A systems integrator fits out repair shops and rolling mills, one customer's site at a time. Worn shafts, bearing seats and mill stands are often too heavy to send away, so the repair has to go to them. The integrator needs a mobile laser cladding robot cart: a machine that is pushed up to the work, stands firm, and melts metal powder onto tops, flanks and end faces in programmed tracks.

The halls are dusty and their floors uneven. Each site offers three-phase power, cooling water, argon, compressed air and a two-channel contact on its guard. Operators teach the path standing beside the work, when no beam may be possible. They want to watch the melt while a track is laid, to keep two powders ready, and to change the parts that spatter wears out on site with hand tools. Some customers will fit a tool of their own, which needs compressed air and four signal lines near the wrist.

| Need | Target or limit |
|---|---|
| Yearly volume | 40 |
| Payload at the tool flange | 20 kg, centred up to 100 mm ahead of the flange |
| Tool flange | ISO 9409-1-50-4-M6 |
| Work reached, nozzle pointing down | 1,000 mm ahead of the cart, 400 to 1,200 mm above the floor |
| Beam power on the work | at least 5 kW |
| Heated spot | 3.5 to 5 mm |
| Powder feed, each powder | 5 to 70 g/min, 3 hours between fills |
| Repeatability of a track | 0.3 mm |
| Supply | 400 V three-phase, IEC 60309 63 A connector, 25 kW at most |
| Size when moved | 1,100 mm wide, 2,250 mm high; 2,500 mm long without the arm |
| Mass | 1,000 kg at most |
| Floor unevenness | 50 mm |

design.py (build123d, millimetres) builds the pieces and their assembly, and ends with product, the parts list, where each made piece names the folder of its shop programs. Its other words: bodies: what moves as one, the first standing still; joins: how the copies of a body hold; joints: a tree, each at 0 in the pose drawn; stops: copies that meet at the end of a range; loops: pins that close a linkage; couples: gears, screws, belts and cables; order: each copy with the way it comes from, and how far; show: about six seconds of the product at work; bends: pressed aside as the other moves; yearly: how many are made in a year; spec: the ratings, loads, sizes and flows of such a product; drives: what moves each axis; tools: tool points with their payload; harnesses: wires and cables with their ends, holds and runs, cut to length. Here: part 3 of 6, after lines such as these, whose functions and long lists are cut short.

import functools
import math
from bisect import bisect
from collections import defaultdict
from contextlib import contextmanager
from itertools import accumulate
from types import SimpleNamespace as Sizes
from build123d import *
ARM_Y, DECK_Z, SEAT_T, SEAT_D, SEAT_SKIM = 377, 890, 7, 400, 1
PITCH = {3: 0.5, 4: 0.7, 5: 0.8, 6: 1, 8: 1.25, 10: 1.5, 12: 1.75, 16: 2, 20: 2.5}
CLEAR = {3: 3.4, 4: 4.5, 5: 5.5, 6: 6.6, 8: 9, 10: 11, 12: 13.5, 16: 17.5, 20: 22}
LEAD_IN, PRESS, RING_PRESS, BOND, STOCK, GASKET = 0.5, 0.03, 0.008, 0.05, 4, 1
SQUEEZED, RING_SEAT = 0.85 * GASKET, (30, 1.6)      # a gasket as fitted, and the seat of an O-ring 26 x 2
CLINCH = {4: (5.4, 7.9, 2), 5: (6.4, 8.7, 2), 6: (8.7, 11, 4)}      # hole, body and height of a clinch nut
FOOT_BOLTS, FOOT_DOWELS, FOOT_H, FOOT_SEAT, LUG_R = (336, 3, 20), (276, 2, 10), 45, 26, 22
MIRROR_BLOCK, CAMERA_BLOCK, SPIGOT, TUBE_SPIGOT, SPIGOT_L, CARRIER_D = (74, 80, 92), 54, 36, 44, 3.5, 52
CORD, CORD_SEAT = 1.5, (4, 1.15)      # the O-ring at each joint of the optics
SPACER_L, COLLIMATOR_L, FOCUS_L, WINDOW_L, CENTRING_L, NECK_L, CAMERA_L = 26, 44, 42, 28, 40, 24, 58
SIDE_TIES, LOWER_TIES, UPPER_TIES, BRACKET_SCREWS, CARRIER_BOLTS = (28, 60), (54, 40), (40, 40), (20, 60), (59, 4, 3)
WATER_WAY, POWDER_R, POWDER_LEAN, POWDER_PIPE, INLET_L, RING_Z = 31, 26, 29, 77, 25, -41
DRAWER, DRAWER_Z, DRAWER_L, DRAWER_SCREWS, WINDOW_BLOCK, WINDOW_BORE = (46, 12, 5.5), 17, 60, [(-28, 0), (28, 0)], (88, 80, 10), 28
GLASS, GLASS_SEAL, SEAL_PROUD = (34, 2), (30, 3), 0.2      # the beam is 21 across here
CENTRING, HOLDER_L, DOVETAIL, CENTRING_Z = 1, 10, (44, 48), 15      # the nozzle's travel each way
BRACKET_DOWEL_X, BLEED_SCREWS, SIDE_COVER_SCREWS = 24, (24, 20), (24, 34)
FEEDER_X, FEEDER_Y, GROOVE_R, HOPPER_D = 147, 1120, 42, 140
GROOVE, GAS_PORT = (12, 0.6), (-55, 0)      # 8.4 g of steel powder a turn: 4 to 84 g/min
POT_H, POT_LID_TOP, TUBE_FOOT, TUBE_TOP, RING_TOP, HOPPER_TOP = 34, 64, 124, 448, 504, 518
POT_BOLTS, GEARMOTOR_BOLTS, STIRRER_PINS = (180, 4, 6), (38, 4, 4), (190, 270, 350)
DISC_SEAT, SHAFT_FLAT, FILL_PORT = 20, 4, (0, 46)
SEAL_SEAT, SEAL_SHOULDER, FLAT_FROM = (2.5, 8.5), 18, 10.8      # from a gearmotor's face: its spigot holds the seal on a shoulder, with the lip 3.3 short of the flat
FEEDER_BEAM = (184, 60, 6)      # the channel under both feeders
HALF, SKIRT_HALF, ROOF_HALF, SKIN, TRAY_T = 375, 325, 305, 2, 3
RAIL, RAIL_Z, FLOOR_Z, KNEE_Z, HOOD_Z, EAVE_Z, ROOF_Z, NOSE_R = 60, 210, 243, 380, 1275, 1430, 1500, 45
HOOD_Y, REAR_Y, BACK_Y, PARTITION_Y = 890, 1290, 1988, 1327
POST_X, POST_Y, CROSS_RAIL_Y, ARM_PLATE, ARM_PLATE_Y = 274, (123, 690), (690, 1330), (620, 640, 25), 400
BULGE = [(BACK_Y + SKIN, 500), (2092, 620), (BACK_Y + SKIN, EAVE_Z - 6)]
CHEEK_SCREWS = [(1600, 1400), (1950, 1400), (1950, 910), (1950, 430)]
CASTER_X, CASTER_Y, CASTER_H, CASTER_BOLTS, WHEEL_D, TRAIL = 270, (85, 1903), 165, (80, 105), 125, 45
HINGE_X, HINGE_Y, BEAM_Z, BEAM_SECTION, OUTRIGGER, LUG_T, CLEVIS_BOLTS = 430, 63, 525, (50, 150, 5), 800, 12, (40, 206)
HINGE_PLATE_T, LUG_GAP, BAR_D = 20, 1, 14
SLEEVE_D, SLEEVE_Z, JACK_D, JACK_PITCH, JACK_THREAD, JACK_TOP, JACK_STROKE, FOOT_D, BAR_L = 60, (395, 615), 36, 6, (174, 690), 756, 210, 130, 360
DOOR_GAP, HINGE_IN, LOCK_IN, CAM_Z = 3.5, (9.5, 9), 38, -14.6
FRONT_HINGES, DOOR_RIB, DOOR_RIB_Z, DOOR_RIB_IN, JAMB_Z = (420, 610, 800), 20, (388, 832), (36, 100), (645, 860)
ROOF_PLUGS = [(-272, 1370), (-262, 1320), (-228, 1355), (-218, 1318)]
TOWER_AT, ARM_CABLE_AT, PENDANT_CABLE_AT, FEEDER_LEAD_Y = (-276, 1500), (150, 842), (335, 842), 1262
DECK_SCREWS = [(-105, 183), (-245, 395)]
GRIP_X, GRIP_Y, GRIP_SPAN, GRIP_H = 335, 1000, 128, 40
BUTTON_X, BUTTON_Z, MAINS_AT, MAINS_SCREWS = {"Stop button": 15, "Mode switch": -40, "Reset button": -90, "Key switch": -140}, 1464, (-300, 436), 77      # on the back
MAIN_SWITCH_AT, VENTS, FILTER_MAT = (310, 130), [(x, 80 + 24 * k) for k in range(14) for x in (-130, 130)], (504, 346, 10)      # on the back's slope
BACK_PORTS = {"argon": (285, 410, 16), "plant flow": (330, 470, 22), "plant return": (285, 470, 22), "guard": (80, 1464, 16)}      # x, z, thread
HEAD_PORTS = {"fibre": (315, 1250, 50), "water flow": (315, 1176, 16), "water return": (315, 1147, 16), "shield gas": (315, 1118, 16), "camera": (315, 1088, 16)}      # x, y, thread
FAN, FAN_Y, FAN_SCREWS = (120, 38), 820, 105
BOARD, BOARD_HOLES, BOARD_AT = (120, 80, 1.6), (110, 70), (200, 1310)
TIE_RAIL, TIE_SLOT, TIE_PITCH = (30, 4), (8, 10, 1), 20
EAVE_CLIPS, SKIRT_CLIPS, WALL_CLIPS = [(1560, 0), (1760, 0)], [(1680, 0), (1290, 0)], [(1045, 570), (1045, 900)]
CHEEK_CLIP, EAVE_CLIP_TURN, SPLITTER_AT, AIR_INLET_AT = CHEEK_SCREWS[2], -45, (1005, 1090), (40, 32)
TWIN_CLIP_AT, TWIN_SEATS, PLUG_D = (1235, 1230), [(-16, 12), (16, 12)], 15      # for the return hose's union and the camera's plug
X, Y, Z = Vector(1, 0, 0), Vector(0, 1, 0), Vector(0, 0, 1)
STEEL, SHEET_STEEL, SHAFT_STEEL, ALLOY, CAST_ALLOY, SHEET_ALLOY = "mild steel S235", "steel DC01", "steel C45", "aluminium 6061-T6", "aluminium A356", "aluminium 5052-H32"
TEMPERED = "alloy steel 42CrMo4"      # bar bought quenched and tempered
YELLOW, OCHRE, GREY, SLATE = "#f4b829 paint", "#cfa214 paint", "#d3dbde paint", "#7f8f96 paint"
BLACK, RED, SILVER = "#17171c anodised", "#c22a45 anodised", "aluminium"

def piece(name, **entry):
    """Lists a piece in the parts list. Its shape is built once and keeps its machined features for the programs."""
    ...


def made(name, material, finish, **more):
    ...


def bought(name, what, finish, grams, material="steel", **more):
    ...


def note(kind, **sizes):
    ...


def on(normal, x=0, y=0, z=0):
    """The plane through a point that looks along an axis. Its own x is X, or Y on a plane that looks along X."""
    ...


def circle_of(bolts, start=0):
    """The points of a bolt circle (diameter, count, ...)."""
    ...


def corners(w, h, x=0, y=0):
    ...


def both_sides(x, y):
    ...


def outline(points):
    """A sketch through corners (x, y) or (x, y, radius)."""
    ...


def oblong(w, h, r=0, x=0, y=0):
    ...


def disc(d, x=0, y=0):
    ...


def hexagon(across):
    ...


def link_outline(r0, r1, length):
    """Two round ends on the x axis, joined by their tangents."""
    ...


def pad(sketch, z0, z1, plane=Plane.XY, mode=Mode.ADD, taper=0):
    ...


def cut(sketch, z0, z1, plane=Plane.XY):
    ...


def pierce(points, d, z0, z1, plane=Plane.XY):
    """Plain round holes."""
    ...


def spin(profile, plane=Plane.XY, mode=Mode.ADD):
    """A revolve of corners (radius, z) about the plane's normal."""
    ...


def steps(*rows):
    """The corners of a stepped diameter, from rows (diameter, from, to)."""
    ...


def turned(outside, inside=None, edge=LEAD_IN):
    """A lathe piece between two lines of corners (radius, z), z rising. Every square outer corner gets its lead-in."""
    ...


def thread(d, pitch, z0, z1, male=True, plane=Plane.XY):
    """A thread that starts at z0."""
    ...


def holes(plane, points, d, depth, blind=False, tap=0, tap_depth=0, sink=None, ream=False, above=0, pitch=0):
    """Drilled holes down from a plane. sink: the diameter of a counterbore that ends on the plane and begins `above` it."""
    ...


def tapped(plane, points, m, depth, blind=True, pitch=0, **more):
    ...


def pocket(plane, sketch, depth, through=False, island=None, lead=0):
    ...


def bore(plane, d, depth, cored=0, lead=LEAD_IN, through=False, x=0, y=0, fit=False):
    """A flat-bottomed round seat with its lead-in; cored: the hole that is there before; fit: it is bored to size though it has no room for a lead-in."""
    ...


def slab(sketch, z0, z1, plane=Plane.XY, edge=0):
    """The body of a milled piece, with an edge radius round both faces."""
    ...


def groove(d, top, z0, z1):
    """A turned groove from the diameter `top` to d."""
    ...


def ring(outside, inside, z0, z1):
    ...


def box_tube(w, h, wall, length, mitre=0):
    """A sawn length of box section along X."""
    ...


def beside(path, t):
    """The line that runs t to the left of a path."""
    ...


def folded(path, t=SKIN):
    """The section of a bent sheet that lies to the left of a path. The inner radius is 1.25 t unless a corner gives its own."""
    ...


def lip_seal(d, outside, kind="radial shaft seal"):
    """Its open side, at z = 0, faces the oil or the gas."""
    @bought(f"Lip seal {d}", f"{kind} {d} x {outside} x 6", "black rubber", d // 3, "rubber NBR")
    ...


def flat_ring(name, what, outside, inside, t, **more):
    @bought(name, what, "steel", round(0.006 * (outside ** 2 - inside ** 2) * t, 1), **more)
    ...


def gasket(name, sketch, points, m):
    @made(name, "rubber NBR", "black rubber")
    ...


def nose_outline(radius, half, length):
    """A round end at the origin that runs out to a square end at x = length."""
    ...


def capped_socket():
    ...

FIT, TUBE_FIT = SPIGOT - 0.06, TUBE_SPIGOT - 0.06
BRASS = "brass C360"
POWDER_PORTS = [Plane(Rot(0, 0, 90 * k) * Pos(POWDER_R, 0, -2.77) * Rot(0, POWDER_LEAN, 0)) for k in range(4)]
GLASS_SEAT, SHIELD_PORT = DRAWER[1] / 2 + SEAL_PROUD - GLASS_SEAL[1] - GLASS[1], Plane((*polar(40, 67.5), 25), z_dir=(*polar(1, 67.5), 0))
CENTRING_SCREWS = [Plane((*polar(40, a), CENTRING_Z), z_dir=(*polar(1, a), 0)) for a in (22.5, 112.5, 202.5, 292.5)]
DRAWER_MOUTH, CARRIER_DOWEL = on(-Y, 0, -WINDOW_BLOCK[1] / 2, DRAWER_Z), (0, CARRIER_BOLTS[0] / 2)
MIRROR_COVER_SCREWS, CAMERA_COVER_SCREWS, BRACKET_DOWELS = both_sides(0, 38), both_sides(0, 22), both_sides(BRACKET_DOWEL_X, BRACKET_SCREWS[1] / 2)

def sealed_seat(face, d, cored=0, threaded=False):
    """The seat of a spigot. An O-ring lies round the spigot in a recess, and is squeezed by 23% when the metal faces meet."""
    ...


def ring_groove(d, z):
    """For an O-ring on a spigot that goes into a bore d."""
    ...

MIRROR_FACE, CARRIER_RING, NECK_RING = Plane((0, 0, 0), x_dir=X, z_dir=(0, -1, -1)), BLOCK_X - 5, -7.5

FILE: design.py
@made("Top plate", SHEET_ALLOY, SILVER)
def make_top_plate():
    with BuildPart() as plate:
        pad(oblong(*MIRROR_BLOCK[:2], 3) - disc(SPIGOT + 0.4), 0, 4)
        pierce(corners(*UPPER_TIES), CLEAR[4], 0, 4)
    return plate.part


@made("Camera neck", ALLOY, SILVER)
def make_camera_neck():
    with BuildPart() as neck:
        turned(steps((FIT, -11, 0), (46, 0, NECK_L - 4), (68, NECK_L - 4, NECK_L), (FIT, NECK_L, NECK_L + SPIGOT_L)), steps((24, -11, NECK_L + SPIGOT_L)))
        ring_groove(SPIGOT, NECK_RING)
        holes(on(Z, z=NECK_L), corners(*UPPER_TIES), CLEAR[4], 4)
    return neck.part


CAMERA_SIDE, CAMERA_EYE = on(X, CAMERA_BLOCK / 2, 0, 25), on(-X, -CAMERA_BLOCK / 2, 0, CAMERA_L / 2)


@made("Camera block", ALLOY, BLACK)
def make_camera_block():
    front, right = on(-Y, y=-CAMERA_BLOCK / 2, z=CAMERA_L / 2), CAMERA_SIDE
    with BuildPart() as block:
        slab(oblong(CAMERA_BLOCK, CAMERA_BLOCK, 3), 0, CAMERA_L)
        bore(on(Z, z=CAMERA_L), SPIGOT, CAMERA_L, through=True)
        sealed_seat(on(-Z), SPIGOT, SPIGOT)
        for face in (on(Z, z=CAMERA_L), on(-Z)):
            holes(face, corners(*UPPER_TIES), CLEAR[4], CAMERA_L / 2)
        sealed_seat(CAMERA_EYE, 24, threaded=True)
        tapped(CAMERA_EYE.offset(-CORD_SEAT[1]), [(0, 0)], 24, 14, blind=False, pitch=1)
        tapped(front, CAMERA_COVER_SCREWS, 3, 5.75)
        tapped(right, corners(*SIDE_COVER_SCREWS), 3, 6)
    return block.part


@made("Side cover", SHEET_ALLOY, BLACK)
def make_side_cover():
    with BuildPart() as cover:
        pad(oblong(50, 48, 2), 0, 4)
        pierce(corners(*SIDE_COVER_SCREWS), CLEAR[3], 0, 4)
    return cover.part


@made("Prism cover", SHEET_ALLOY, RED)
def make_prism_cover():
    with BuildPart() as cover:
        pad(outline([(-10, -28), (10, -28), (7, 0), (10, 28), (-10, 28), (-7, 0)]), 0, 3)
        pierce(CAMERA_COVER_SCREWS, CLEAR[3], 0, 3)
    return cover.part


@made("Camera cap", SHEET_ALLOY, SILVER)
def make_camera_cap():
    with BuildPart() as cap:
        pad(oblong(CAMERA_BLOCK, CAMERA_BLOCK, 3), 0, 4)
        pierce(corners(*UPPER_TIES), CLEAR[4], 0, 4)
    return cap.part


make_cap_gasket = gasket("Cap gasket", oblong(CAMERA_BLOCK, CAMERA_BLOCK, 3) - disc(SPIGOT + 2), corners(*UPPER_TIES), 4)


@bought("Prism", "rod prism 45 degrees, 20 x 20 x 39", "clear", 29, "glass")
def make_prism():
    with BuildPart() as prism:
        pad(outline([(-10, 0), (10, 0), (10, -39), (-10, -19)]), -10, 10, on(-Y))
    return prism.part


@bought("Camera", "melt pool camera with lens, M24x1, Ethernet, 24 V 6 W", BLACK, 160, "aluminium")
def make_camera():
    with BuildPart() as camera:
        turned(steps((24, -6, 0), (42, 0, 16), (33, 16, 58)), edge=1)
        thread(24, 1, -6, 0)
        tapped(on(Z, z=58), [(0, 0)], 16, 18, pitch=1.5)
    return camera.part


@bought("Camera socket", "hybrid socket M12 Y-coded in an M16 bush, with screw cap and leads: 4 poles for Ethernet, 4 for 24 V", "steel", 70, "brass")
def make_camera_socket():
    return capped_socket()


@made("Window block", ALLOY, RED)
def make_window_block():
    top = on(Z, z=WINDOW_L)
    with BuildPart() as block:
        slab(oblong(*WINDOW_BLOCK), 0, WINDOW_L)
        bore(top, WINDOW_BORE, WINDOW_L, lead=0, through=True)
        sealed_seat(top, TUBE_SPIGOT, WINDOW_BORE)
        sealed_seat(on(-Z), SPIGOT, WINDOW_BORE)
        holes(top, corners(*LOWER_TIES), CLEAR[5], WINDOW_L)
        pocket(DRAWER_MOUTH, oblong(*DRAWER), DRAWER_L + 1, lead=0.8)
        tapped(DRAWER_MOUTH, DRAWER_SCREWS, 3, 7)
    return block.part


@made("Glass drawer", ALLOY, RED)
def make_glass_drawer():
    """Two screws free it, and the cover glass comes out to the front; its seal rides in over the mouth's lead-in and bears on the slot's roof."""
    tongue = oblong(DRAWER[0] - 0.2, DRAWER[1] - 0.1, DRAWER[2])
    with BuildPart() as drawer:
        slab(oblong(66, 15, 3), -3, DRAWER_L, on(-Z))
        pocket(on(-Z, z=-DRAWER_L), oblong(90, 90, 11), DRAWER_L, island=tongue)
        bore(on(Y, y=DRAWER[1] / 2, z=-WINDOW_BLOCK[1] / 2), WINDOW_BORE, DRAWER[1], lead=0, through=True)
        bore(on(Y, y=DRAWER[1] / 2, z=-WINDOW_BLOCK[1] / 2), GLASS[0] + 0.2, DRAWER[1] / 2 - GLASS_SEAT, cored=WINDOW_BORE, lead=0)
        holes(on(Z, z=3), DRAWER_SCREWS, CLEAR[3], 3)
    return drawer.part


@made("Centring adapter", ALLOY, BLACK)
def make_centring_adapter():
    top = CENTRING_L + SPIGOT_L
    with BuildPart() as adapter:
        turned(steps((80, HOLDER_L, CENTRING_L), (FIT, CENTRING_L, top)), steps((DOVETAIL[1] + 2 * CENTRING, HOLDER_L, 20), (WINDOW_BORE, 20, top)))
        holes(on(Z, z=CENTRING_L), corners(*LOWER_TIES), 5.8, CENTRING_L - HOLDER_L)
        holes(SHIELD_PORT, [(0, 0)], 6.8, 30, True, 8, 8, pitch=PITCH[8])
        for side in CENTRING_SCREWS:
            tapped(side, [(0, 0)], 4, 16, blind=False)
    return adapter.part


@made("Nozzle holder", ALLOY, BLACK)
def make_nozzle_holder():
    """Four set screws shift it until the nozzle stands on the beam, and draw it up against the adapter by its dovetail."""
    neck, rim = DOVETAIL
    with BuildPart() as holder:
        turned(steps((56, 0, HOLDER_L)) + [(neck / 2, HOLDER_L)] + steps((rim, CENTRING_Z + 3, 19.5)), steps((36, 0, 16), (24, 16, 19.5)))
        groove(36.5, 34.4, 12, 16)
        thread(36, 1.5, 0, 13, male=False)
    return holder.part


JACKET_RINGS = ((40, -16.5), (38, -38.5))      # land and height; the lower ring is smaller, to pass the ports


@made("Nozzle body", BRASS, "nickel")
def make_nozzle_body():
    with BuildPart() as nozzle:
        turned(steps((36, -51, -44), (38, -44, -30), (40, -30, -14), (54, -14, 0), (36, 0, 10)), steps((23, -51, -48), (22, -48, -38), (19, -38, 10)))
        groove(30, 40, -36, -19)      # cooling water
        for land, z in JACKET_RINGS:
            ring_groove(land, z)
        groove(33.6, 36, 0, 3.15)
        groove(34.4, 36, -46, -44)
        groove(22.4, 20.9, -41.15, -38)
        thread(36, 1.5, 10, 2.4)
        thread(36, 1, -51, -45.5)
        thread(22, 1, -48, -40.5, male=False)
    return nozzle.part


@made("Water jacket", BRASS, "#7a6f58 tarnished brass")
def make_water_jacket():
    with BuildPart() as jacket:
        turned([(21.2, -41), (24, -34), (24, -14)], steps((38.1, -41, -35.5), (40.1, -35.5, -14)), edge=0.4)
        for side in (X, -X):
            tapped(on(side, z=-25).offset(24), [(0, 0)], 8, 5, blind=False)
    return jacket.part


CONE_PLAY = 0.03      # plain pilots, not the threads, keep the powder gap even
SLIT = (4.7, 5.3)      # radii at the cones' tips: the gap narrows evenly from 3.2 to 0.85, and both walls aim at the axis 21 below the nozzle

@made("Inner cone", "copper", "copper")
def make_inner_cone():
    with BuildPart() as cone:
        turned([(SLIT[0], -54), (14, -9), (14, 0)] + steps((23 - CONE_PLAY, 0, 2.5), (22, 2.5, 10)), steps((7, -54, -34.6), (9, -34, -17.5), (14, -16, 10)), edge=0.3)
        groove(20.4, 22, 2.5, 4.5)
        thread(22, 1, 10, 4)
    return cone.part


@made("Powder ring", BRASS, "nickel")
def make_powder_ring():
    """Stays on the head with its pipes when the cones are changed."""
    with BuildPart() as manifold:
        turned([(26, -22), (30, -19), (30, -5), (21, 0)], steps((46, -22, -19), (45, -19, -10.5), (36, -10.5, -3.5), (38 + CONE_PLAY, -3.5, 0)), edge=0)
        groove(45.4, 43.9, -13.65, -10.5)      # ring chamber
        thread(45, 1, -19, -13, male=False)
        thread(36, 1, -3.5, -11.5, male=False)
        for port in POWDER_PORTS:
            holes(port, [(0, 0)], 5.1, 12, blind=True, above=0.1)
    return manifold.part


@made("Outer cone", BRASS, "#6f7156 tarnished brass")
def make_outer_cone():
    with BuildPart() as cone:
        turned([(6.5, -65), (24.5, -22)] + steps((46 - CONE_PLAY, -22, -19.5), (45, -19.5, -13.5)), [(SLIT[1], -65), (17.2, -19), (21, -13.5)], edge=0)
        groove(43.4, 45, -19.5, -17.5)
        thread(45, 1, -13.5, -18)
    return cone.part


@made("Powder pipe", "stainless steel 304", "steel")
def make_powder_pipe():
    with BuildPart() as pipe:
        pad(disc(5) - disc(2), -POWDER_PIPE / 2, POWDER_PIPE / 2, on(X))
        note("saw", section={"type": "tube", "d": 5, "wall": 1.5}, length=POWDER_PIPE, mitre=0)
    return pipe.part


@made("Powder inlet", "stainless steel 304", "steel")
def make_powder_inlet():
    with BuildPart() as inlet:
        turned(steps((8, 0, 4), (13, 4, 17), (10, 17, 22), (8, 22, INLET_L)), steps((5.1, 0, 10), (4.2, 10.3, INLET_L)), edge=0.3)
        tapped(on(Z, z=INLET_L), [(0, 0)], 5, 6)      # M5 port for a push-in fitting
    return inlet.part


@bought("Powder fitting", "round push-in fitting M5 for 6 mm hose, with hexagon socket and thread sealant", "steel", 7, "stainless steel")
def make_powder_fitting():
    with BuildPart() as fitting:
        turned(steps((5, -4, 0), (10, 0, 19)), steps((2.5, -4, 5), (6, 5, 19)), edge=0.3)
        thread(5, PITCH[5], -4, 0)
    return fitting.part


@made("Inlet tab", "stainless steel 304", "steel")
def make_inlet_tab():
    """Backs a powder inlet on the centring adapter when a hose is pushed on."""
    low, high = (POWDER_PORTS[0].from_local_coords((-6.5, 0, POWDER_PIPE - s)) for s in (13, 2))
    with BuildPart() as tab:
        pad(outline([(40.2 + CENTRING, low.Z - 7), (low.X, low.Z), (high.X, high.Z), (40.2 + CENTRING, high.Z + 3)]), 0, 4)
    return tab.part


# ================================================================ Powder feeders
def gearmotor(name, rpm, tip, fitted_with):
    what = f"DC motor 52 mm with {fitted_with}, 24 V 30 W, {rpm} rpm, 4 Nm"

    @bought(f"{name} motor", what, "#3a3a40 paint", 1250)
    def make_case():
        with BuildPart() as motor:
            turned(steps((23.9, -SEAL_SEAT[0], 0), (48, 0, 12), (53, 12, 82), (55, 82, 96), (53, 96, 198), (55, 198, 210)), edge=0.4)
            pierce([(0, 0)], 10.1, -3, 40)
            tapped(on(-Z), circle_of(GEARMOTOR_BOLTS, 45), 4, 10)
        return motor.part

    @bought(f"{name} motor shaft", what, "steel", 40)
    def make_shaft():
        with BuildPart() as shaft:
            turned(steps((9.97, -tip, 40)))
            cut(oblong(2, 10, 0, SHAFT_FLAT + 1), -tip, -FLAT_FROM)
            tapped(on(-Z, z=-tip), [(0, 0)], 4, 9)
        return shaft.part
    return make_case, make_shaft


DISC_RPM, STIRRER_RPM = 10, 50
DISC_MOTOR, STIRRER_MOTOR = gearmotor("Disc", DISC_RPM, DISC_SEAT, "planetary gearbox and encoder"), gearmotor("Stirrer", STIRRER_RPM, 26, "planetary gearbox")
make_feeder_seal = lip_seal(10, 24, "radial shaft seal for 5 bar with PTFE-faced lip,")


@bought("Relief valve", "relief valve M8, 2 bar, with hand vent and thread sealant", "brass", 14, "brass")
def make_relief_valve():
    with BuildPart() as valve:
        turned(steps((8, -8, 0), (11, 0, 16)))
        pad(hexagon(12), 0, 5)
        thread(8, PITCH[8], -8, 0)
    return valve.part


@made("Disc pot", ALLOY, SILVER)
def make_disc_pot():
    with BuildPart() as pot:
        turned(steps((205, 0, POT_H)), steps((24, 0, SEAL_SEAT[1]), (SEAL_SHOULDER, SEAL_SEAT[1], 10), (150, 10, POT_H)))
        holes(on(Z, z=5), circle_of(GEARMOTOR_BOLTS, 45), CLEAR[4], 5, sink=8, above=5)
        tapped(on(Z, z=POT_H), circle_of(POT_BOLTS, 45), 6, POT_H, blind=False)
        holes(on(-Y, y=-102.5, z=20), [(0, 0)], 6.8, 28, True, 8, 10, pitch=PITCH[8])      # relief valve
        tapped(on(-Z), [GAS_PORT], 8, 10, blind=False)
    return pot.part


@made("Metering disc", ALLOY, SILVER)
def make_metering_disc():
    """Sits on the end of the motor's shaft, whose flat drives it, and is screwed down from above."""
    with BuildPart() as wheel:
        turned(steps((40, 11, 19), (120, 19, 27)))
        pocket(on(Z, z=27), disc(2 * GROOVE_R + GROOVE[0]), GROOVE[1], island=disc(2 * GROOVE_R - GROOVE[0]))
        holes(on(Z, z=DISC_SEAT + 3), [(0, 0)], CLEAR[4], 3, sink=8, above=4)
        pocket(on(-Z, z=11), (disc(10) - oblong(2, 10, 0, SHAFT_FLAT + BOND + 1) + [disc(3.4, *at) for at in both_sides(3.2, 3.6)]).face(), DISC_SEAT - 11)
    return wheel.part


@made("Pot lid", ALLOY, SILVER)
def make_pot_lid():
    with BuildPart() as lid:
        turned(steps((149.9, 28, POT_H), (224, POT_H, POT_LID_TOP)))
        groove(146.8, 149.9, 30, 32.65)
        groove(220, 224, 47, 51)
        for x, y in both_sides(0, GROOVE_R):
            bore(on(-Z, z=28), 28, 21, y=y)
            bore(on(Z, z=POT_LID_TOP), *RING_SEAT, lead=0, y=y)
        tapped(on(Z, z=POT_LID_TOP - RING_SEAT[1]), both_sides(0, GROOVE_R), 24, 15 - RING_SEAT[1], blind=False, pitch=1.5)
        holes(on(Z, z=POT_LID_TOP - 7), circle_of(POT_BOLTS, 45), CLEAR[6], 23, sink=11, above=7)
        holes(on(Z, z=POT_LID_TOP), [(60, -25)], 6.8, 37, True, 8, 8, pitch=PITCH[8])      # pressure balance
    return lid.part


@made("Powder pad", "acetal (POM)", "white plastic")
def make_powder_pad():
    with BuildPart() as shoe:
        turned(steps((27.8, 27, 39)), steps((12.2, 27, 39)))
    return shoe.part


PAD_SPRING = Sizes(wire=1.2, outer=20, coils=3, free=16, fitted=11)


@made("Pad spring", "stainless steel 304", "steel")
def make_pad_spring():
    with BuildPart() as spring:
        ring(PAD_SPRING.outer, PAD_SPRING.outer - 2 * PAD_SPRING.wire, 0, PAD_SPRING.fitted)
    return spring.part


@made("Suction block", ALLOY, SILVER)
def make_suction_block():
    with BuildPart() as block:
        turned(steps((12, 30, 50), (24, 50, POT_LID_TOP), (44, POT_LID_TOP, 84)), steps((6.8, 30, 84)))
        groove(21.6, 24, POT_LID_TOP - 3.15, POT_LID_TOP)
        thread(24, 1.5, 50, POT_LID_TOP - 2.4)
        tapped(on(Z, z=84), [(0, 0)], 8, 8)
    return block.part


@made("Funnel collar", ALLOY, RED)
def make_funnel_collar():
    with BuildPart() as collar:
        turned(steps((66, POT_LID_TOP, 76)), steps((24.3, POT_LID_TOP, 76 - RING_SEAT[1]), (RING_SEAT[0], 76 - RING_SEAT[1], 76)), edge=0.3)
    return collar.part


@made("Funnel", ALLOY, SILVER)
def make_funnel():
    with BuildPart() as funnel:
        turned(steps((12, 30, 50), (24, 50, 76), (56, 76, 98), (HOPPER_D, 112, TUBE_FOOT), (HOPPER_D - 8.2, TUBE_FOOT, 160)), [(3.5, 30), (3.5, 76.6), (12.5, 82), (12.5, 100), (63, 160)])
        groove(21.6, 24, 72, 76)
        thread(24, 1.5, 50, 73)
    return funnel.part


@made("Hopper tube", ALLOY, SILVER)
def make_hopper_tube():
    length = TUBE_TOP - TUBE_FOOT
    with BuildPart() as tube:
        pad(disc(HOPPER_D) - disc(HOPPER_D - 8), -length / 2, length / 2, on(X))
        note("saw", section={"type": "tube", "d": HOPPER_D, "wall": 4}, length=length, mitre=0)
    return tube.part


@made("Hopper ring", ALLOY, RED)
def make_hopper_ring():
    with BuildPart() as neck:
        turned(steps((HOPPER_D - 8.2, TUBE_TOP - 14, TUBE_TOP), (HOPPER_D + 2, TUBE_TOP, 484), (136, 484, RING_TOP)), steps((120, TUBE_TOP - 14, RING_TOP)))
        groove(133, 136, 484, 489)
        thread(136, 2, RING_TOP, 487.5)
        tapped(on(X, HOPPER_D / 2 + 1, 0, 466), [(0, 0)], 8, 12, blind=False)
    return neck.part


@made("Lid gasket", "rubber NBR", "black rubber")
def make_lid_gasket():
    with BuildPart() as gasket:
        pad(disc(133) - disc(118), 0, GASKET)
    return gasket.part


LID_D = 156


@made("Hopper lid", ALLOY, BLACK)
def make_hopper_lid():
    ceiling, shoulder = RING_TOP + SQUEEZED, HOPPER_TOP - SEAL_SEAT[1]
    with BuildPart() as lid:
        turned(steps((LID_D, 490, HOPPER_TOP)), steps((136, 490, ceiling), (SEAL_SHOULDER, ceiling, shoulder), (24, shoulder, HOPPER_TOP)), edge=1)
        groove(136.6, 133.9, ceiling - 5, ceiling)
        thread(136, 2, 490, ceiling - 3.5, male=False)
        holes(on(Z, z=HOPPER_TOP), circle_of(GEARMOTOR_BOLTS, 45), CLEAR[4], 14)
        tapped(on(Z, z=HOPPER_TOP), [FILL_PORT], 24, 14, blind=False, pitch=1.5)
    return lid.part


@bought("Fill plug", "screw plug DIN 908 M24x1.5 with captive seal", "blackened steel", 62)
def make_fill_plug():      # powder goes in through a funnel, with the lid left on
    with BuildPart() as plug:
        turned(steps((24, -13, 0), (29, 0, 4)))
        cut(hexagon(12), -3.5, 4)
        thread(24, 1.5, -13, 0)
    return plug.part


@made("Stirrer shaft", "stainless steel 303", "steel")
def make_stirrer_shaft():
    with BuildPart() as shaft:
        pad(disc(12), -185, 185, on(X))
        note("saw", section={"type": "round", "d": 12}, length=370, mitre=0)
        for z in STIRRER_PINS:
            holes(on(Z, z - 305, 0, 6), [(0, 0)], 4, 12, ream=True)
        holes(on(Z, 177, 0, 6), [(0, 0)], 4.2, 2, blind=True)
    return shaft.part


@made("Stirrer coupling", "stainless steel 303", "steel")
def make_stirrer_coupling():
    with BuildPart() as coupling:
        turned(steps((24, 474, 503)), steps((12.1, 474, 490), (10, 490, 503)))
        tapped(on(X, 12, 0, 0), [(0, 482), (0, 498)], 4, 8, blind=False)
    return coupling.part


PLATE_Z, SEAT_Z = DECK_Z - SKIN - ARM_PLATE[2], DECK_Z - SKIN - SEAT_SKIM
ARM_BOLTS, ARM_DOWELS = ([(x, ARM_Y + y) for x, y in points] for points in (circle_of(FOOT_BOLTS, -90), circle_of(FOOT_DOWELS)))
CONTROLLER, LASER = Sizes(y=410, z=FLOOR_Z, size=(440, 400, 260), feet=(464, 340)), Sizes(y=1505, z=FLOOR_Z, size=(440, 800, 180), feet=(300, 830))
CHILLER, GAS_UNIT = Sizes(y=1700, z=480, size=(440, 460, 560), feet=(464, 400)), Sizes(y=1000, z=FLOOR_Z, size=(240, 140, 120), feet=(264, 80))
FLOOR_POSTS, SHELF_HALF, SHELF_TIE = corners(516, 440, 0, 1060), 255, (1620, 290)


def feet(unit):
    return corners(*unit.feet, 0, unit.y)


FLOOR_NUTS = {6: feet(CONTROLLER) + feet(LASER) + feet(GAS_UNIT), 5: FLOOR_POSTS, 4: corners(FAN_SCREWS, FAN_SCREWS, 0, FAN_Y)}


def rail(name, length, mitre=0, height=RAIL):
    @made(name, STEEL, GREY)
    def make():
        with BuildPart() as tube:
            box_tube(RAIL, height, 4, length, mitre)
        return tube.part
    return make


make_long_rail = rail("Long rail", BACK_Y - RAIL, 45)
make_end_rail = rail("End rail", 2 * SKIRT_HALF - RAIL, 45)
make_cross_rail = rail("Cross rail", 2 * (SKIRT_HALF - RAIL))
make_post = rail("Post", PLATE_Z - FLOOR_Z)
make_top_rail = rail("Top rail", POST_Y[1] - POST_Y[0] - RAIL)
make_hinge_beam = rail("Hinge beam", 2 * (HALF - SKIN - HINGE_PLATE_T), height=150)


@made("Floor", STEEL, GREY)
def make_floor():
    with BuildPart() as floor:
        pad(oblong(2 * SKIRT_HALF, BACK_Y, 2, 0, BACK_Y / 2), 0, TRAY_T)
        for m, points in FLOOR_NUTS.items():
            pierce(points, CLINCH[m][0], 0, TRAY_T)
        for y in range(-44, 45, 11):      # air inlet
            cut(oblong(round(2 * math.sqrt(56 ** 2 - (abs(y) + 4) ** 2)), 8, 3, 0, FAN_Y + y), 0, TRAY_T)
    return floor.part


@made("Arm plate", STEEL, GREY)
def make_arm_plate():
    """The arm's seat is milled and drilled once the frame is welded, and masked from the powder coat."""
    with BuildPart() as plate:
        pad(oblong(*ARM_PLATE[:2], 10, 0, ARM_PLATE_Y), 0, ARM_PLATE[2])
        pocket(on(Z, z=ARM_PLATE[2]), disc(SEAT_D + 4, 0, ARM_Y), SEAT_SKIM)
        seat = ARM_PLATE[2] - SEAT_SKIM
        tapped(on(Z, z=seat), ARM_BOLTS, FOOT_BOLTS[2], seat, blind=False)
        holes(on(Z, z=seat), ARM_DOWELS, FOOT_DOWELS[2], seat, ream=True)
        tapped(on(Z, z=ARM_PLATE[2]), DECK_SCREWS, 10, ARM_PLATE[2], blind=False)
    return plate.part


@made("Seat plate", STEEL, "blackened steel")
def make_seat_plate():
    """Ground on both faces. It stands through the deck, so that the arm's bolts clamp no paint and no sheet."""
    with BuildPart() as plate:
        pad(disc(SEAT_D), 0, SEAT_T)
        pierce(circle_of(FOOT_BOLTS), CLEAR[FOOT_BOLTS[2]], 0, SEAT_T)
        pierce(circle_of(FOOT_DOWELS, 90), CLEAR[FOOT_DOWELS[2]], 0, SEAT_T)
    return plate.part


@made("Hinge plate", STEEL, GREY)
def make_hinge_plate():
    with BuildPart() as plate:
        pad(oblong(66, 240, 4), 0, HINGE_PLATE_T)
        tapped(on(Z, z=HINGE_PLATE_T), corners(*CLEVIS_BOLTS), 12, HINGE_PLATE_T, blind=False)
    return plate.part


@made("Caster pad", STEEL, GREY)
def make_caster_pad():
    with BuildPart() as plate:
        pad(oblong(110, 140, 6), 0, 15)
        tapped(on(-Z), corners(*CASTER_BOLTS), 10, 15, blind=False)
    return plate.part


# ================================================================ Cart: skin and doors
FLANK = [(SKIRT_HALF - 18, FLOOR_Z), (SKIRT_HALF, FLOOR_Z), (HALF, KNEE_Z), (HALF, EAVE_Z - 20)]
EAVES = [FLANK[-1], (HALF, EAVE_Z), (ROOF_HALF, ROOF_Z), (-ROOF_HALF, ROOF_Z), (-HALF, EAVE_Z), (-HALF, EAVE_Z - 20)]
TUCK = (HALF - SKIRT_HALF) / (KNEE_Z - FLOOR_Z)
ACROSS, ALONG = on(-Y), on(X)      # sketch planes: x and z seen from the front, y and z seen from the right
RIGHT_WALL, RIGHT_SKIRT = on(X, HALF), Plane((HALF - 50 * TUCK, 0, KNEE_Z - 50), x_dir=Y, z_dir=(1, 0, -TUCK))
RIGHT_EAVE = Plane(((HALF + ROOF_HALF) / 2, 0, (EAVE_Z + ROOF_Z) / 2), x_dir=Y, z_dir=(1, 0, 1))
# A door's plane looks outward from the hinge edge of its opening; hand: the way along the plane's x to its lock
DOORS = {f"{word} {name}": Sizes(plane=Plane((side * HALF, y, 0), x_dir=Y * side, z_dir=X * side), hand=side * way, width=width, z=z, lock_z=lock_z, wall=f"{word} side")
         for word, side in (("Left", -1), ("Right", 1))
         for name, y, way, width, z, lock_z in (("front door", 110, 1, 745, (265, 845), 595), ("middle door", 1310, -1, 200, (415, 1177), 1112), ("rear door", 1342, 1, 445, (415, 1386), 1324))}
HATCH = Sizes(plane=on(-Y, 330, HOOD_Y), hand=-1, width=660, z=(904, 1226), lock_z=1163, wall="Hood")


def door_line(door, gap=0):
    """A door's outer face seen edge on, as (outward, up). A low door follows the tuck of the side."""
    z0, z1 = door.z[0] + gap, door.z[1] - gap
    return [(-TUCK * (KNEE_Z - z0), z0), (0, KNEE_Z), (0, z1)] if z0 < KNEE_Z else [(0, z0), (0, z1)]


def door_section(sketch, door, gap, frame=Plane.XY, mode=Mode.ADD):
    edge_on = Plane(frame.origin, x_dir=frame.z_dir, z_dir=-frame.x_dir)
    pad(sketch, *sorted((-door.hand * gap, -door.hand * (door.width - gap))), edge_on, mode)


def openings(wall):
    for door in [*DOORS.values(), HATCH]:
        if door.wall == wall:
            door_section(outline(beside(door_line(door), -3) + beside(door_line(door), 5)[::-1]), door, 0, door.plane, Mode.SUBTRACT)


def door_leaf(name):
    door = DOORS[name]

    @made(name, SHEET_STEEL, GREY)
    def make():
        line = door_line(door, DOOR_GAP)
        with BuildPart() as leaf:
            door_section(folded([(-16, line[0][1])] * (len(line) == 2) + line + [(-16, line[-1][1])]), door, DOOR_GAP)
            pierce([(door.hand * (door.width - LOCK_IN), door.lock_z)], 16.3, -SKIN, 0)
        return leaf.part
    door.make = make
    return make


make_left_front_door, make_left_middle_door, make_left_rear_door, make_right_front_door, make_right_middle_door, make_right_rear_door = map(door_leaf, DOORS)


@functools.cache
def door_seal(kind):
    door = DOORS[f"Right {kind}"]

    @bought(f"{kind.capitalize()} seal", "edge lip seal, cut to length", "#3a3d40 rubber", 10, "rubber NBR")
    def make():
        with BuildPart() as seal:
            for gap, reach, mode in ((0, 0, Mode.ADD), (DOOR_GAP, 1, Mode.SUBTRACT)):
                line = door_line(door, gap)
                door_section(outline(beside(line, -reach) + beside(line, GASKET + reach)[::-1]), door, gap, on(Z, -door.hand * door.width / 2), mode)
        return seal.part
    return make


@made("Feeder hatch", SHEET_STEEL, GREY)
def make_feeder_hatch():
    top = HATCH.z[1] - DOOR_GAP
    with BuildPart() as hatch:
        door_section(folded([(0, HATCH.z[0]), (0, top), (-16, top)]), HATCH, DOOR_GAP)
        pierce([(-LOCK_IN, HATCH.lock_z), (LOCK_IN - HATCH.width, HATCH.lock_z)], 16.3, -SKIN, 0)
    return hatch.part


CLIP_NUTS = [(RIGHT_SKIRT, SKIRT_CLIPS), (RIGHT_WALL, [*WALL_CLIPS, SPLITTER_AT, TWIN_CLIP_AT])]


def side_wall(side):
    with BuildPart() as wall:
        pad(folded(FLANK), -BACK_Y, 0, ACROSS)
        cut(outline([(-1, 700), (0, 700), (0, DECK_Z, NOSE_R), (HOOD_Y, DECK_Z), (HOOD_Y, HOOD_Z, 4.5), (REAR_Y, HOOD_Z), (REAR_Y, ROOF_Z), (-1, ROOF_Z)]), 0, HALF, ALONG)
        openings("Right side")
        pierce(corners(*CLEVIS_BOLTS, HINGE_Y, BEAM_Z), CLEAR[12], HALF - SKIN, HALF, ALONG)
        pierce(CHEEK_SCREWS, CLINCH[5][0], HALF - SKIN, HALF, ALONG)
        if side < 0:
            mirror(about=Plane.YZ, mode=Mode.REPLACE)
        else:
            for plane, points in CLIP_NUTS:
                pierce(points, CLINCH[5][0], -3, 1, plane)
    return wall.part


@made("Left side", SHEET_STEEL, GREY)
def make_left_side():
    return side_wall(-1)


@made("Right side", SHEET_STEEL, GREY)
def make_right_side():
    return side_wall(1)


def symmetric(half):
    return outline(half + [(-p[0], *p[1:]) for p in half[::-1]])


@made("Deck", SHEET_STEEL, GREY)
def make_deck():
    _, foot, knee, _ = beside(FLANK, SKIN)
    with BuildPart() as deck:
        pad(folded([(HOOD_Y, DECK_Z), (0, DECK_Z, NOSE_R - SKIN), (0, FLOOR_Z)]), -HALF, HALF, ALONG)
        pad(symmetric([(*foot, 2.5), (*knee, 2.5), (knee[0], HOOD_Z)]), -HOOD_Y, 0, ACROSS, Mode.INTERSECT)
        for points, d in (([(0, ARM_Y)], SEAT_D + 3), (DECK_SCREWS, CLEAR[10]), ([ARM_CABLE_AT], 40.5), ([PENDANT_CABLE_AT], 16.3)):
            pierce(points, d, DECK_Z - SKIN, DECK_Z)
    return deck.part


def feeder_holes(top, t):
    for x in (-FEEDER_X, FEEDER_X):
        for points, d in (([(0, 0)], 60), ([GAS_PORT], 20), (circle_of(POT_BOLTS, 45), CLEAR[6])):
            pierce(points, d, -t, 0, on(Z, x, FEEDER_Y, top))


@made("Hood", SHEET_STEEL, GREY)
def make_hood():
    with BuildPart() as hood:
        pad(folded([(REAR_Y, HOOD_Z), (HOOD_Y, HOOD_Z), (HOOD_Y, DECK_Z - 20)]), SKIN - HALF, HALF - SKIN, ALONG)
        openings("Hood")
        feeder_holes(HOOD_Z, SKIN)
        pierce([(x, FEEDER_LEAD_Y) for x in (-FEEDER_X, FEEDER_X)], 16.3, HOOD_Z - SKIN, HOOD_Z)
        for x, y, m in HEAD_PORTS.values():
            pierce([(x, y)], m + 0.3, HOOD_Z - SKIN, HOOD_Z)
        pierce(corners(2 * GRIP_X, GRIP_SPAN, 0, GRIP_Y), CLEAR[4], HOOD_Z - SKIN, HOOD_Z)
    return hood.part


@made("Feeder beam", STEEL, GREY)
def make_feeder_beam():
    """Spans the cabinet under the hood; the pots are screwed through both, and stand over its flanges."""
    (width, depth, t), top = FEEDER_BEAM, HOOD_Z - SKIN
    front, rear = FEEDER_Y - width / 2, FEEDER_Y + width / 2
    with BuildPart() as beam:
        pad(folded([(rear, top - depth), (rear, top), (front, top), (front, top - depth)], t), SKIN - HALF, HALF - SKIN, ALONG)
        feeder_holes(top, t)
        pierce([(-GRIP_X, GRIP_Y + GRIP_SPAN / 2)], 14, top - t, top)
        cut(oblong(54, width - 40, 6, HEAD_PORTS["camera"][0] + 5, FEEDER_Y), top - t, top)      # for the couplings' nuts
    return beam.part


@made("Bulkhead", SHEET_STEEL, GREY)
def make_bulkhead():
    _, eave, ridge, *_ = beside(EAVES, SKIN)
    with BuildPart() as wall:
        pad(symmetric([(eave[0], HOOD_Z - 12), (*eave, 2.5), (*ridge, 2.5)]), 0, SKIN)
    return wall.part


@made("Roof", SHEET_STEEL, GREY)
def make_roof():
    with BuildPart() as roof:
        pad(folded(EAVES), -BACK_Y, -REAR_Y, ACROSS)
        pierce(ROOF_PLUGS + [TOWER_AT], 16.3, ROOF_Z - SKIN, ROOF_Z)
        pierce(EAVE_CLIPS, CLINCH[5][0], -3, 1, RIGHT_EAVE)
    return roof.part


def rear_cheek(side):
    skirt = beside([(HALF - 65 * TUCK, KNEE_Z - 65), (HALF, KNEE_Z), (HALF, EAVE_Z)], -SKIN)
    with BuildPart() as cheek:
        pad(folded([skirt[0], (*skirt[1], 4.5), skirt[2]]), -2100, -1500, ACROSS)
        pad(outline([(1568, 1389), (1795, 1389), (1875, 410), (1875, FLOOR_Z), (BULGE[0][0], FLOOR_Z), *BULGE, (1568, BULGE[2][1])]), 0, 400, ALONG, Mode.INTERSECT)
        pierce(CHEEK_SCREWS, CLEAR[5], 0, 400, ALONG)
        if side < 0:
            mirror(about=Plane.YZ, mode=Mode.REPLACE)
    return cheek.part


@made("Left cheek", SHEET_STEEL, SLATE)
def make_left_cheek():
    return rear_cheek(-1)


@made("Right cheek", SHEET_STEEL, SLATE)
def make_right_cheek():
    return rear_cheek(1)


SLOPE = Plane((0, *BULGE[1]), x_dir=-X, z_dir=(Vector(0, *BULGE[2]) - Vector(0, *BULGE[1])).cross(X))


@made("Back panel", SHEET_STEEL, SLATE)
def make_back_panel():
    y = BULGE[0][0]
    with BuildPart() as panel:
        pad(folded([(y, FLOOR_Z), *BULGE, (y, ROOF_Z)]), -HALF, HALF, ALONG)
        pad(symmetric([*FLANK[1:3], *EAVES[1:3]]), -2100, -1900, ACROSS, Mode.INTERSECT)
        for at in VENTS:
            cut(oblong(220, 8, 3, *at), -3, 3, SLOPE)
        pierce([MAIN_SWITCH_AT], 71, -3, 3, SLOPE)
        pierce(corners(MAINS_SCREWS, MAINS_SCREWS, *MAIN_SWITCH_AT), CLINCH[4][0], -3, 3, SLOPE)
        pierce([(x, BUTTON_Z) for x in BUTTON_X.values()], 22.3, -y, -BACK_Y, ACROSS)
        pierce([MAINS_AT], 71, -y, -BACK_Y, ACROSS)
        pierce(corners(MAINS_SCREWS, MAINS_SCREWS, *MAINS_AT), CLINCH[4][0], -y, -BACK_Y, ACROSS)
        for x, z, m in BACK_PORTS.values():
            pierce([(x, z)], m + 0.3, -y, -BACK_Y, ACROSS)
    return panel.part


@bought("Filter mat", "filter mat G4 with self-adhesive rim", "grey felt", 60, "felt")
def make_filter_mat():
    with BuildPart() as mat:
        pad(oblong(*FILTER_MAT[:2], 6), 0, FILTER_MAT[2])
    return mat.part


@made("Shelf", STEEL, GREY)
def make_shelf():
    with BuildPart() as shelf:
        pad(folded([(SHELF_HALF, FLOOR_Z), (SHELF_HALF, CHILLER.z), (-SHELF_HALF, CHILLER.z), (-SHELF_HALF, FLOOR_Z)], TRAY_T), -CHILLER.y - 212, -CHILLER.y + 212, ACROSS)
        for side in (-1, 1):
            cut(Pos(SHELF_TIE[0], SHELF_TIE[1] + side * TIE_PITCH / 2) * oblong(*TIE_SLOT), -TRAY_T, 0, on(X, SHELF_HALF))
        pierce(feet(CHILLER), CLINCH[6][0], CHILLER.z - TRAY_T, CHILLER.z)
    return shelf.part


@made("Door stop", STEEL, GREY)
def make_door_stop():
    with BuildPart() as stop:
        pad(oblong(24, 12), -40, 40, on(X))
        note("saw", section={"type": "rect", "w": 24, "h": 12}, length=80, mitre=0)
    return stop.part


@made("Tie rail", STEEL, GREY)
def make_tie_rail():      # spans the cabinet, for tying cables and hoses clear of the doors
    with BuildPart() as strip:
        pad(oblong(2 * (HALF - SKIN), TIE_RAIL[0]) - [place * oblong(*TIE_SLOT) for place in GridLocations(TIE_PITCH, 0, 28, 1)], 0, TIE_RAIL[1])
    return strip.part


def stiffener(name, z):
    @made(name, STEEL, GREY)
    def make():
        with BuildPart() as tube:
            box_tube(DOOR_RIB, DOOR_RIB, SKIN, z[1] - z[0])
        return tube.part
    return make


make_door_rib, make_door_jamb = stiffener("Door rib", DOOR_RIB_Z), stiffener("Door jamb", JAMB_Z)
DOOR_HINGE, DOOR_LOCK = "concealed weld-on hinge 14 x 60, pin 8", "quarter-turn cabinet lock with detent and key cylinder"


@bought("Hinge leaf", DOOR_HINGE, "steel", 95)
def make_hinge_leaf():
    """A lean of 200 N on an open front door puts 460 N on the outer hinges, and 140 MPa in their pins."""
    with BuildPart() as leaf:
        spin([(0, -30), *steps((12, -30, 0), (8, 0, 30.2), (11, 30.2, 32)), (0, 32)])
        pad(outline([(3, 0), (3, -16.5, 5), (-21.5, -16.5, 5), (-21.5, HINGE_IN[1] - SKIN), (-11.5, HINGE_IN[1] - SKIN), (-11.5, -11.5), (-2, -11.5), (-2, 0)]), -30, -2)
    return leaf.part


@bought("Hinge barrel", DOOR_HINGE, "steel", 25)
def make_hinge_barrel():
    with BuildPart() as barrel:
        pad(disc(13) + oblong(10, HINGE_IN[1] - SKIN, 0, 0, (HINGE_IN[1] - SKIN) / 2) - disc(8.1), 0.1, 30.1)
    return barrel.part


@bought("Lock body", DOOR_LOCK, "black plastic", 30, "zinc")
def make_lock_body():
    with BuildPart() as lock:
        pad(oblong(48, 34, 2), 0, 3)
        pad(disc(16), -14, 0)
        spin([(0, -14), *steps((10.1, -14, 1), (20.2, 1, 3)), (0, 3)], mode=Mode.SUBTRACT)
        thread(16, 1.5, -14, 0)
    return lock.part


def lock_spindle():
    spin([(0, CAM_Z), *steps((10, CAM_Z, 1.05), (20, 1.05, 3.5)), (0, 3.5)])
    pad(oblong(7, 7), CAM_Z - 2.8, CAM_Z)
    tapped(on(-Z, z=CAM_Z - 2.8), [(0, 0)], 5, 10)


@bought("Lock knob", DOOR_LOCK, "black plastic", 15, "zinc")
def make_lock_knob():
    with BuildPart() as knob:
        lock_spindle()
        pad(oblong(18, 4, 1), 3.5, 9)
    return knob.part


@bought("Handle plate", "cabinet lever lock with detent and key cylinder", "chrome", 70, "zinc")
def make_handle_plate():
    with BuildPart() as lock:
        pad(oblong(28, 112, 6), 0, 3)
        pad(disc(16), -14, 0)
        spin([(0, -14), *steps((10.1, -14, 1), (20.2, 1, 3)), (0, 3)], mode=Mode.SUBTRACT)
        thread(16, 1.5, -14, 0)
    return lock.part


@bought("Handle lever", "cabinet lever lock with detent and key cylinder", "chrome", 50, "zinc")
def make_handle_lever():
    with BuildPart() as lever:
        lock_spindle()
        pad(oblong(14, 96, 5), 3.5, 9)
    return lever.part


@made("Lock cam", STEEL, "zinc steel")
def make_lock_cam():
    with BuildPart() as cam:
        pad(link_outline(10, 8, 28) - oblong(7.2, 7.2), 0, 3)
    return cam.part


# ================================================================ Casters
CASTER = "swivel caster 125 with brake, nylon wheel, 400 kg"
AXLE_Z = WHEEL_D / 2 - CASTER_H


@bought("Caster plate", CASTER, "zinc steel", 950)
def make_caster_plate():
    with BuildPart() as plate:
        pad(oblong(105, 135, 10), -5, 0)      # EN 12532 top plate, holes 80 x 105
        spin([(0, -5), *steps((80, -5, -14), (20, -14, -34.1), (30, -34.1, -37)), (0, -37)])
        pierce(corners(*CASTER_BOLTS), CLEAR[10], -5, 0)
    return plate.part


@bought("Caster fork", CASTER, "zinc steel", 1500)
def make_caster_fork():
    with BuildPart() as fork:
        ring(84, 20.1, -34, -14.1)
        pad(oblong(60, 60, 0, 45), -34, -31)
        for y in (-30, 25):
            pad(outline([(-28, -31), (75, -31), (TRAIL + 20, AXLE_Z - 22, 16), (TRAIL - 18, AXLE_Z - 22, 16)]), y, y + 5, ACROSS)
        pad(disc(16, TRAIL, AXLE_Z), -36, 36, ACROSS)
        pad(outline([(72, -31), (104, -26), (114, -16), (156, -86), (140, -108), (112, -62), (72, -38)]), -22, 22, ACROSS)      # brake pedal
    return fork.part


@bought("Caster wheel", CASTER, "#dcdcc4 plastic", 550, "PA6")
def make_caster_wheel():
    half = [(8.05, 24.8), (20, 24.8), (22, 14), (42, 14), (46, 21), (WHEEL_D / 2, 21, 8)]
    with BuildPart() as wheel:
        spin(half + [(p[0], -p[1], *p[2:]) for p in half[::-1]])
    return wheel.part


# ================================================================ Outriggers
BEAM_HALF = BEAM_SECTION[1] / 2
LUG_Z = BEAM_HALF + 5
BEAM_L = OUTRIGGER + 30 - 22.5
NUT_LOCK = on(Y, y=SLEEVE_D / 2, z=SLEEVE_Z[0] + 20)
OIL_HOLE = Plane(Rot(0, 0, -45) * on(X, SLEEVE_D / 2, z=sum(SLEEVE_Z) / 2).location)


@made("Clevis plate", STEEL, GREY)
def make_clevis_plate():
    with BuildPart() as plate:
        pad(oblong(70, 236, 6), 0, LUG_T)
        pierce(corners(*CLEVIS_BOLTS), CLEAR[12], 0, LUG_T)
    return plate.part


LUG = nose_outline(32, 33, HINGE_X - HALF - LUG_T)


@made("Lower lug", STEEL, GREY)
def make_lower_lug():
    with BuildPart() as lug:
        pad(LUG, 0, LUG_T)
        holes(on(Z, z=LUG_T), [(0, 0)], 25, LUG_T, ream=True)
    return lug.part


@made("Upper lug", STEEL, GREY)
def make_upper_lug():
    with BuildPart() as lug:
        slab(LUG, 0, LUG_T)
        bore(on(Z, z=LUG_T), 32, LUG_T, through=True)
    return lug.part


@made("Beam", STEEL, OCHRE)
def make_beam():
    with BuildPart() as beam:
        box_tube(*BEAM_SECTION, BEAM_L)
        for side in (Z, -Z):
            bore(on(side).offset(BEAM_HALF), 38.2, 8, lead=0, through=True, x=30 - BEAM_L / 2)
            bore(on(side).offset(BEAM_HALF), SLEEVE_D + 0.1, 9, lead=0, through=True, x=OUTRIGGER + 30 - BEAM_L / 2)
    return beam.part


@made("Hinge sleeve", STEEL, OCHRE)
def make_hinge_sleeve():
    with BuildPart() as sleeve:
        turned(steps((38, -BEAM_HALF - 2, BEAM_HALF + 2)), steps((30, -BEAM_HALF - 2, -50), (28, -50, 50), (30, 50, BEAM_HALF + 2)))
    return sleeve.part


@made("Hinge bush", "phosphor bronze", "bronze")
def make_hinge_bush():
    with BuildPart() as bush:
        turned(steps((30.07, -25, 0), (38, 0, 3)), steps((25.1, -25, 3)))
    return bush.part


@made("Hinge pin", SHAFT_STEEL, "blackened steel")
def make_hinge_pin():
    """Its shoulder passes the upper lug, and the disc springs under its nut draw the beam onto the lower one's bare face: 13 kN give 70 Nm of friction."""
    grip, neck = 2 * LUG_Z + LUG_T - 1, LUG_T + 2 * LUG_GAP
    with BuildPart() as pin:
        turned(steps((16, -grip - 30, -grip), (24.96, -grip, 0), (31.9, 0, neck), (38, neck, neck + 11)))
        groove(13, 16, -grip - 4, -grip)
        thread(16, PITCH[16], -grip - 30, -grip - 3)
        for x in (-23, 23):
            pocket(on(Z, z=neck + 11), oblong(16, 44, 6.5, x), 9)
    return pin.part


DISC_SPRING = Sizes(outside=40, inside=16.3, t=2, cone=0.4, count=3)      # the cone as fitted: 1.1 when free, so that 0.1 of wear costs an eighth of the force


@bought("Disc spring", "disc spring DIN 2093, 40 x 16.3 x 2, free height 3.1", "blackened steel", 16, "spring steel")
def make_disc_spring():
    s = DISC_SPRING
    with BuildPart() as spring:
        spin([(s.outside / 2, 0), (s.outside / 2, s.t), (s.outside / 2 - 1, s.t), (s.inside / 2 + 1, s.t + s.cone), (s.inside / 2, s.t + s.cone),
              (s.inside / 2, s.cone), (s.inside / 2 + 1, s.cone), (s.outside / 2 - 1, 0)])
    return spring.part


@piece("Nut M16", bought="ISO7040 M16")
def make_nut():
    with BuildPart() as nut:
        pad(hexagon(24) - disc(16), 0, 14.8)
        ring(22.6, 16, 14.8, 19.6)
    return nut.part


@made("Jack sleeve", STEEL, OCHRE)
def make_jack_sleeve():
    with BuildPart() as sleeve:
        turned(steps((SLEEVE_D, *SLEEVE_Z)), steps((48, SLEEVE_Z[0], SLEEVE_Z[0] + 38), (40, SLEEVE_Z[0] + 38, SLEEVE_Z[1])), edge=1)
        tapped(NUT_LOCK, [(0, 0)], 4, 7, blind=False)
        holes(OIL_HOLE, [(0, 0)], 6, 11)
    return sleeve.part


def helix_turn(section):
    """One turn of a thread's section (radius, z)."""
    return Solid.sweep(Plane.XZ * outline(section), Wire([Edge.make_helix(JACK_PITCH, JACK_PITCH, JACK_D / 2)]), is_frenet=True)


JACK_ROOT, JACK_TIP, JACK_CHAMFER = 29, 1.93, 6      # Tr36 x 6: the core's diameter, the groove's width there, and the run-out at each end

@bought("Jack nut", "flanged trapezoidal nut Tr36x6, bronze", "bronze", 380, "bronze")
def make_jack_nut():
    room = helix_turn([(14.6, 0.85), (18.4, 1.87), (18.4, 4.13), (14.6, 5.15)])
    with BuildPart() as nut:
        spin(steps((56, SLEEVE_Z[0] - 5, SLEEVE_Z[0]), (47.92, SLEEVE_Z[0], SLEEVE_Z[0] + 37), (30, SLEEVE_Z[0] + 37, SLEEVE_Z[0] - 5)))
        pierce([(0, 0)], 4.2, -8, 0, NUT_LOCK)      # spotted for the set screw when it is fitted
        for z in range(384, 438, JACK_PITCH):
            add(Pos(0, 0, z) * room, mode=Mode.SUBTRACT, clean=False)
    return nut.part


@made("Jack screw", SHAFT_STEEL, OCHRE)
def make_jack_screw():
    flank = JACK_TIP / 2 + 4 * math.tan(math.radians(15))
    channel = helix_turn([(JACK_ROOT / 2, -JACK_TIP / 2), (JACK_ROOT / 2 + 4, -flank), (JACK_ROOT / 2 + 4, flank), (JACK_ROOT / 2, JACK_TIP / 2)])
    with BuildPart() as jack:
        turned(steps((20, 13.8, 50), (28.6, 50, JACK_THREAD[0]), (JACK_D, JACK_THREAD[0] + JACK_CHAMFER, JACK_THREAD[1] - JACK_CHAMFER), (28.6, JACK_THREAD[1], JACK_TOP)))
        holes(on(X, 14.3, 0, JACK_TOP - 18), [(0, 0)], BAR_D + 0.5, 28.6)
        tapped(on(-Z, z=13.8), [(0, 0)], 8, 18)
        add([Pos(0, 0, z) * channel for z in range(JACK_THREAD[0] - JACK_PITCH, JACK_THREAD[1] + JACK_PITCH, JACK_PITCH)], mode=Mode.SUBTRACT, clean=False)
    return jack.part


@made("Foot", STEEL, OCHRE)
def make_foot():
    with BuildPart() as foot:
        turned([(FOOT_D / 2, 0), (FOOT_D / 2, 16), (26, 18), (23, 21), (23, 50)], steps((28, 0, 14), (20.2, 14, 50)), edge=1)
    return foot.part


make_foot_washer = flat_ring("Foot washer", "large washer ISO 7093 M8", 24, 8.4, 2)


@made("Tommy bar", TEMPERED, "zinc steel")
def make_tommy_bar():
    with BuildPart() as bar:
        turned(steps((10, -BAR_L / 2, 14 - BAR_L / 2), (BAR_D, 14 - BAR_L / 2, BAR_L / 2 - 14), (10, BAR_L / 2 - 14, BAR_L / 2)))
        for end in (-1, 1):
            groove(7.8, 10, *sorted((end * (BAR_L / 2 - 14), end * (BAR_L / 2 - 10.85))))
            thread(10, PITCH[10], end * BAR_L / 2, end * (BAR_L / 2 - 11.6))
    return bar.part


@bought("Ball knob", "ball knob DIN 319, 40, M10", "#a82430 plastic", 45, "bakelite")
def make_ball_knob():
    with BuildPart() as knob:
        with Locations((0, 0, 18)):
            Sphere(20)
        split(bisect_by=Plane.XY)
        tapped(on(-Z), [(0, 0)], 10, 17)
    return knob.part


# ================================================================ Electrics
def floor_unit(name, what, grams, unit):
    @bought(name, what, "#4a4f55 paint", grams)
    def make():
        width, depth, height = unit.size
        with BuildPart() as case:
            pad(oblong(width, depth, 6, 0, unit.y), 0, height)
            pad(oblong(unit.feet[0] + 20, unit.feet[1] + 20, 4, 0, unit.y), 0, 4)
            pierce(feet(unit), CLEAR[6], 0, 4)
        return case.part
    return make


make_controller = floor_unit("Arm controller", "robot controller, six servo amplifiers and safety board with teach mode and enabling inputs, 400 V 5 kVA", 45000, CONTROLLER)
make_laser = floor_unit("Laser source", "fibre laser 6 kW, 1070 nm, IP54, with inputs for safety, cooler and fibre interlocks, 400 V 18 kW", 70000, LASER)
make_chiller = floor_unit("Chiller", "water-to-water laser cooler for 15 kW, with tank and a flow switch in each of its two circuits, pump 400 V 1.5 kW", 55000, CHILLER)
make_gas_unit = floor_unit("Gas unit", "argon regulator with three flow controllers and shut-off valves, 24 V 20 W", 4000, GAS_UNIT)
PANEL = Plane((0, PARTITION_Y, 0), x_dir=-X, z_dir=Y)
DUCT, DUCT_Z, PANEL_POSTS = (680, 50, 70), 1205, corners(560, 500, 0, 1135)
DUCT_SCREWS, EARTH_AT = [(-290, DUCT_Z), (290, DUCT_Z)], (100, 900)
SWITCHGEAR = {"Main breaker": Sizes(what="distribution unit: main breaker 400 V 40 A with type B residual current trip, four branch breakers and earth bar", at=(190, 1080), size=(220, 110, 70), grams=2200),
              "Contactor": Sizes(what="pair of safety contactors in series, with mirror contacts, 400 V 40 A, coils 24 V", at=(-20, 1080), size=(110, 110, 90), grams=1500),
              "Power supply": Sizes(what="power supply 400 V to 24 V 240 W", at=(-255, 1080), size=(90, 110, 90), grams=1100),
              "Fuse unit": Sizes(what="electronic circuit breaker 24 V with 0 V terminals, five channels: 2, 2, 6, 1 and 1 A", at=(-140, 1080), size=(72, 110, 90), grams=220),
              "PLC": Sizes(what="process PLC 24 V with Ethernet, two encoder inputs and PWM outputs", at=(-190, 1315), size=(220, 90, 70), grams=700),
              "Safety relay": Sizes(what="modular two-channel safety relay 24 V with three input pairs, mode input, monitored reset and three output pairs", at=(-1, 1315), size=(96, 90, 90), grams=350),
              "Laser relay": Sizes(what="two-channel safety relay 24 V with monitored reset and contactor feedback", at=(100, 1315), size=(45, 90, 90), grams=250)}


def lugs(unit):
    return [(unit.at[0] + side * (unit.size[0] / 2 + 7), unit.at[1]) for side in (-1, 1)]


@functools.cache
def panel_unit(name):
    unit = SWITCHGEAR[name]

    @bought(name, unit.what, "light grey plastic", unit.grams, "PC-ABS V0")
    def make():
        with BuildPart() as case:
            pad(oblong(*unit.size[:2], 3, *unit.at), 0, unit.size[2])
            pad(oblong(unit.size[0] + 28, 20, 3, *unit.at), 0, 4)
            pierce(lugs(unit), CLEAR[4], 0, 4)
        return case.part
    return make


PANEL_NUTS = {4: [p for unit in SWITCHGEAR.values() for p in lugs(unit)] + DUCT_SCREWS, 5: PANEL_POSTS}


@made("Partition", STEEL, GREY)
def make_partition():
    with BuildPart() as wall:
        pad(oblong(2 * (HALF - SKIN), 540, 0, 0, 1135), -TRAY_T, 0)
        for m, points in PANEL_NUTS.items():
            pierce(points, CLINCH[m][0], -TRAY_T, 0)
        tapped(on(Z), corners(*BOARD_HOLES, *BOARD_AT), 3, TRAY_T, blind=False)
    return wall.part


@bought("Duct", "slotted wiring duct 50 x 70", "grey plastic", 260, "PVC")
def make_duct():
    length, width, height = DUCT
    with BuildPart() as duct:
        pad(oblong(length, width, 0, 0, DUCT_Z), 0, height)
        cut(oblong(length, width - 4, 0, 0, DUCT_Z), 2, height)
        with Locations((0, DUCT_Z, height)), GridLocations(20, 0, length // 20 - 3, 1):
            Box(14, width, 2 * height - 20, mode=Mode.SUBTRACT)
        pierce(DUCT_SCREWS, CLEAR[4], 0, 2)
    return duct.part


@bought("Earth stud", "earthing weld stud M6 with collar", "steel", 12)
def make_earth_stud():
    with BuildPart() as stud:
        turned(steps((13, 0, 6), (6, 6, 20)), edge=0)
        thread(6, PITCH[6], 20, 6)
    return stud.part


LUG_EYE, CONTACT_WASHER = 1, 1.4      # thicknesses
make_contact_washer = flat_ring("Contact washer", "serrated contact lock washer M6", 12, 6.4, CONTACT_WASHER)


@piece("Nut M6", bought="ISO4032 M6")
def make_earth_nut():
    with BuildPart() as nut:
        pad(hexagon(10) - disc(6), 0, 5.2)
    return nut.part


@functools.cache
def coupling(m, passage):
    @bought(f"Coupling M{m}", f"self-closing bulkhead quick coupling M{m}x1.5", "chrome", 4 * m, "brass")
    def make():
        with BuildPart() as fitting:
            spin(steps((m - 3, -26, -12), (m, -12, 0), (m + 3, 0, 30), (passage, 30, -26)))
            pad(hexagon(m + 5) - disc(passage), 0, 6)
            pad(oblong(m - 4, 1), -26, -22)      # the guide of its valve
            thread(m, 1.5, -12, 0)
        return fitting.part
    return make


COUPLER_DEPTH, COUPLER_PORTS = 36, {"water in": (-15, 0), "water out": (15, 0), "interlock": (0, 15)}
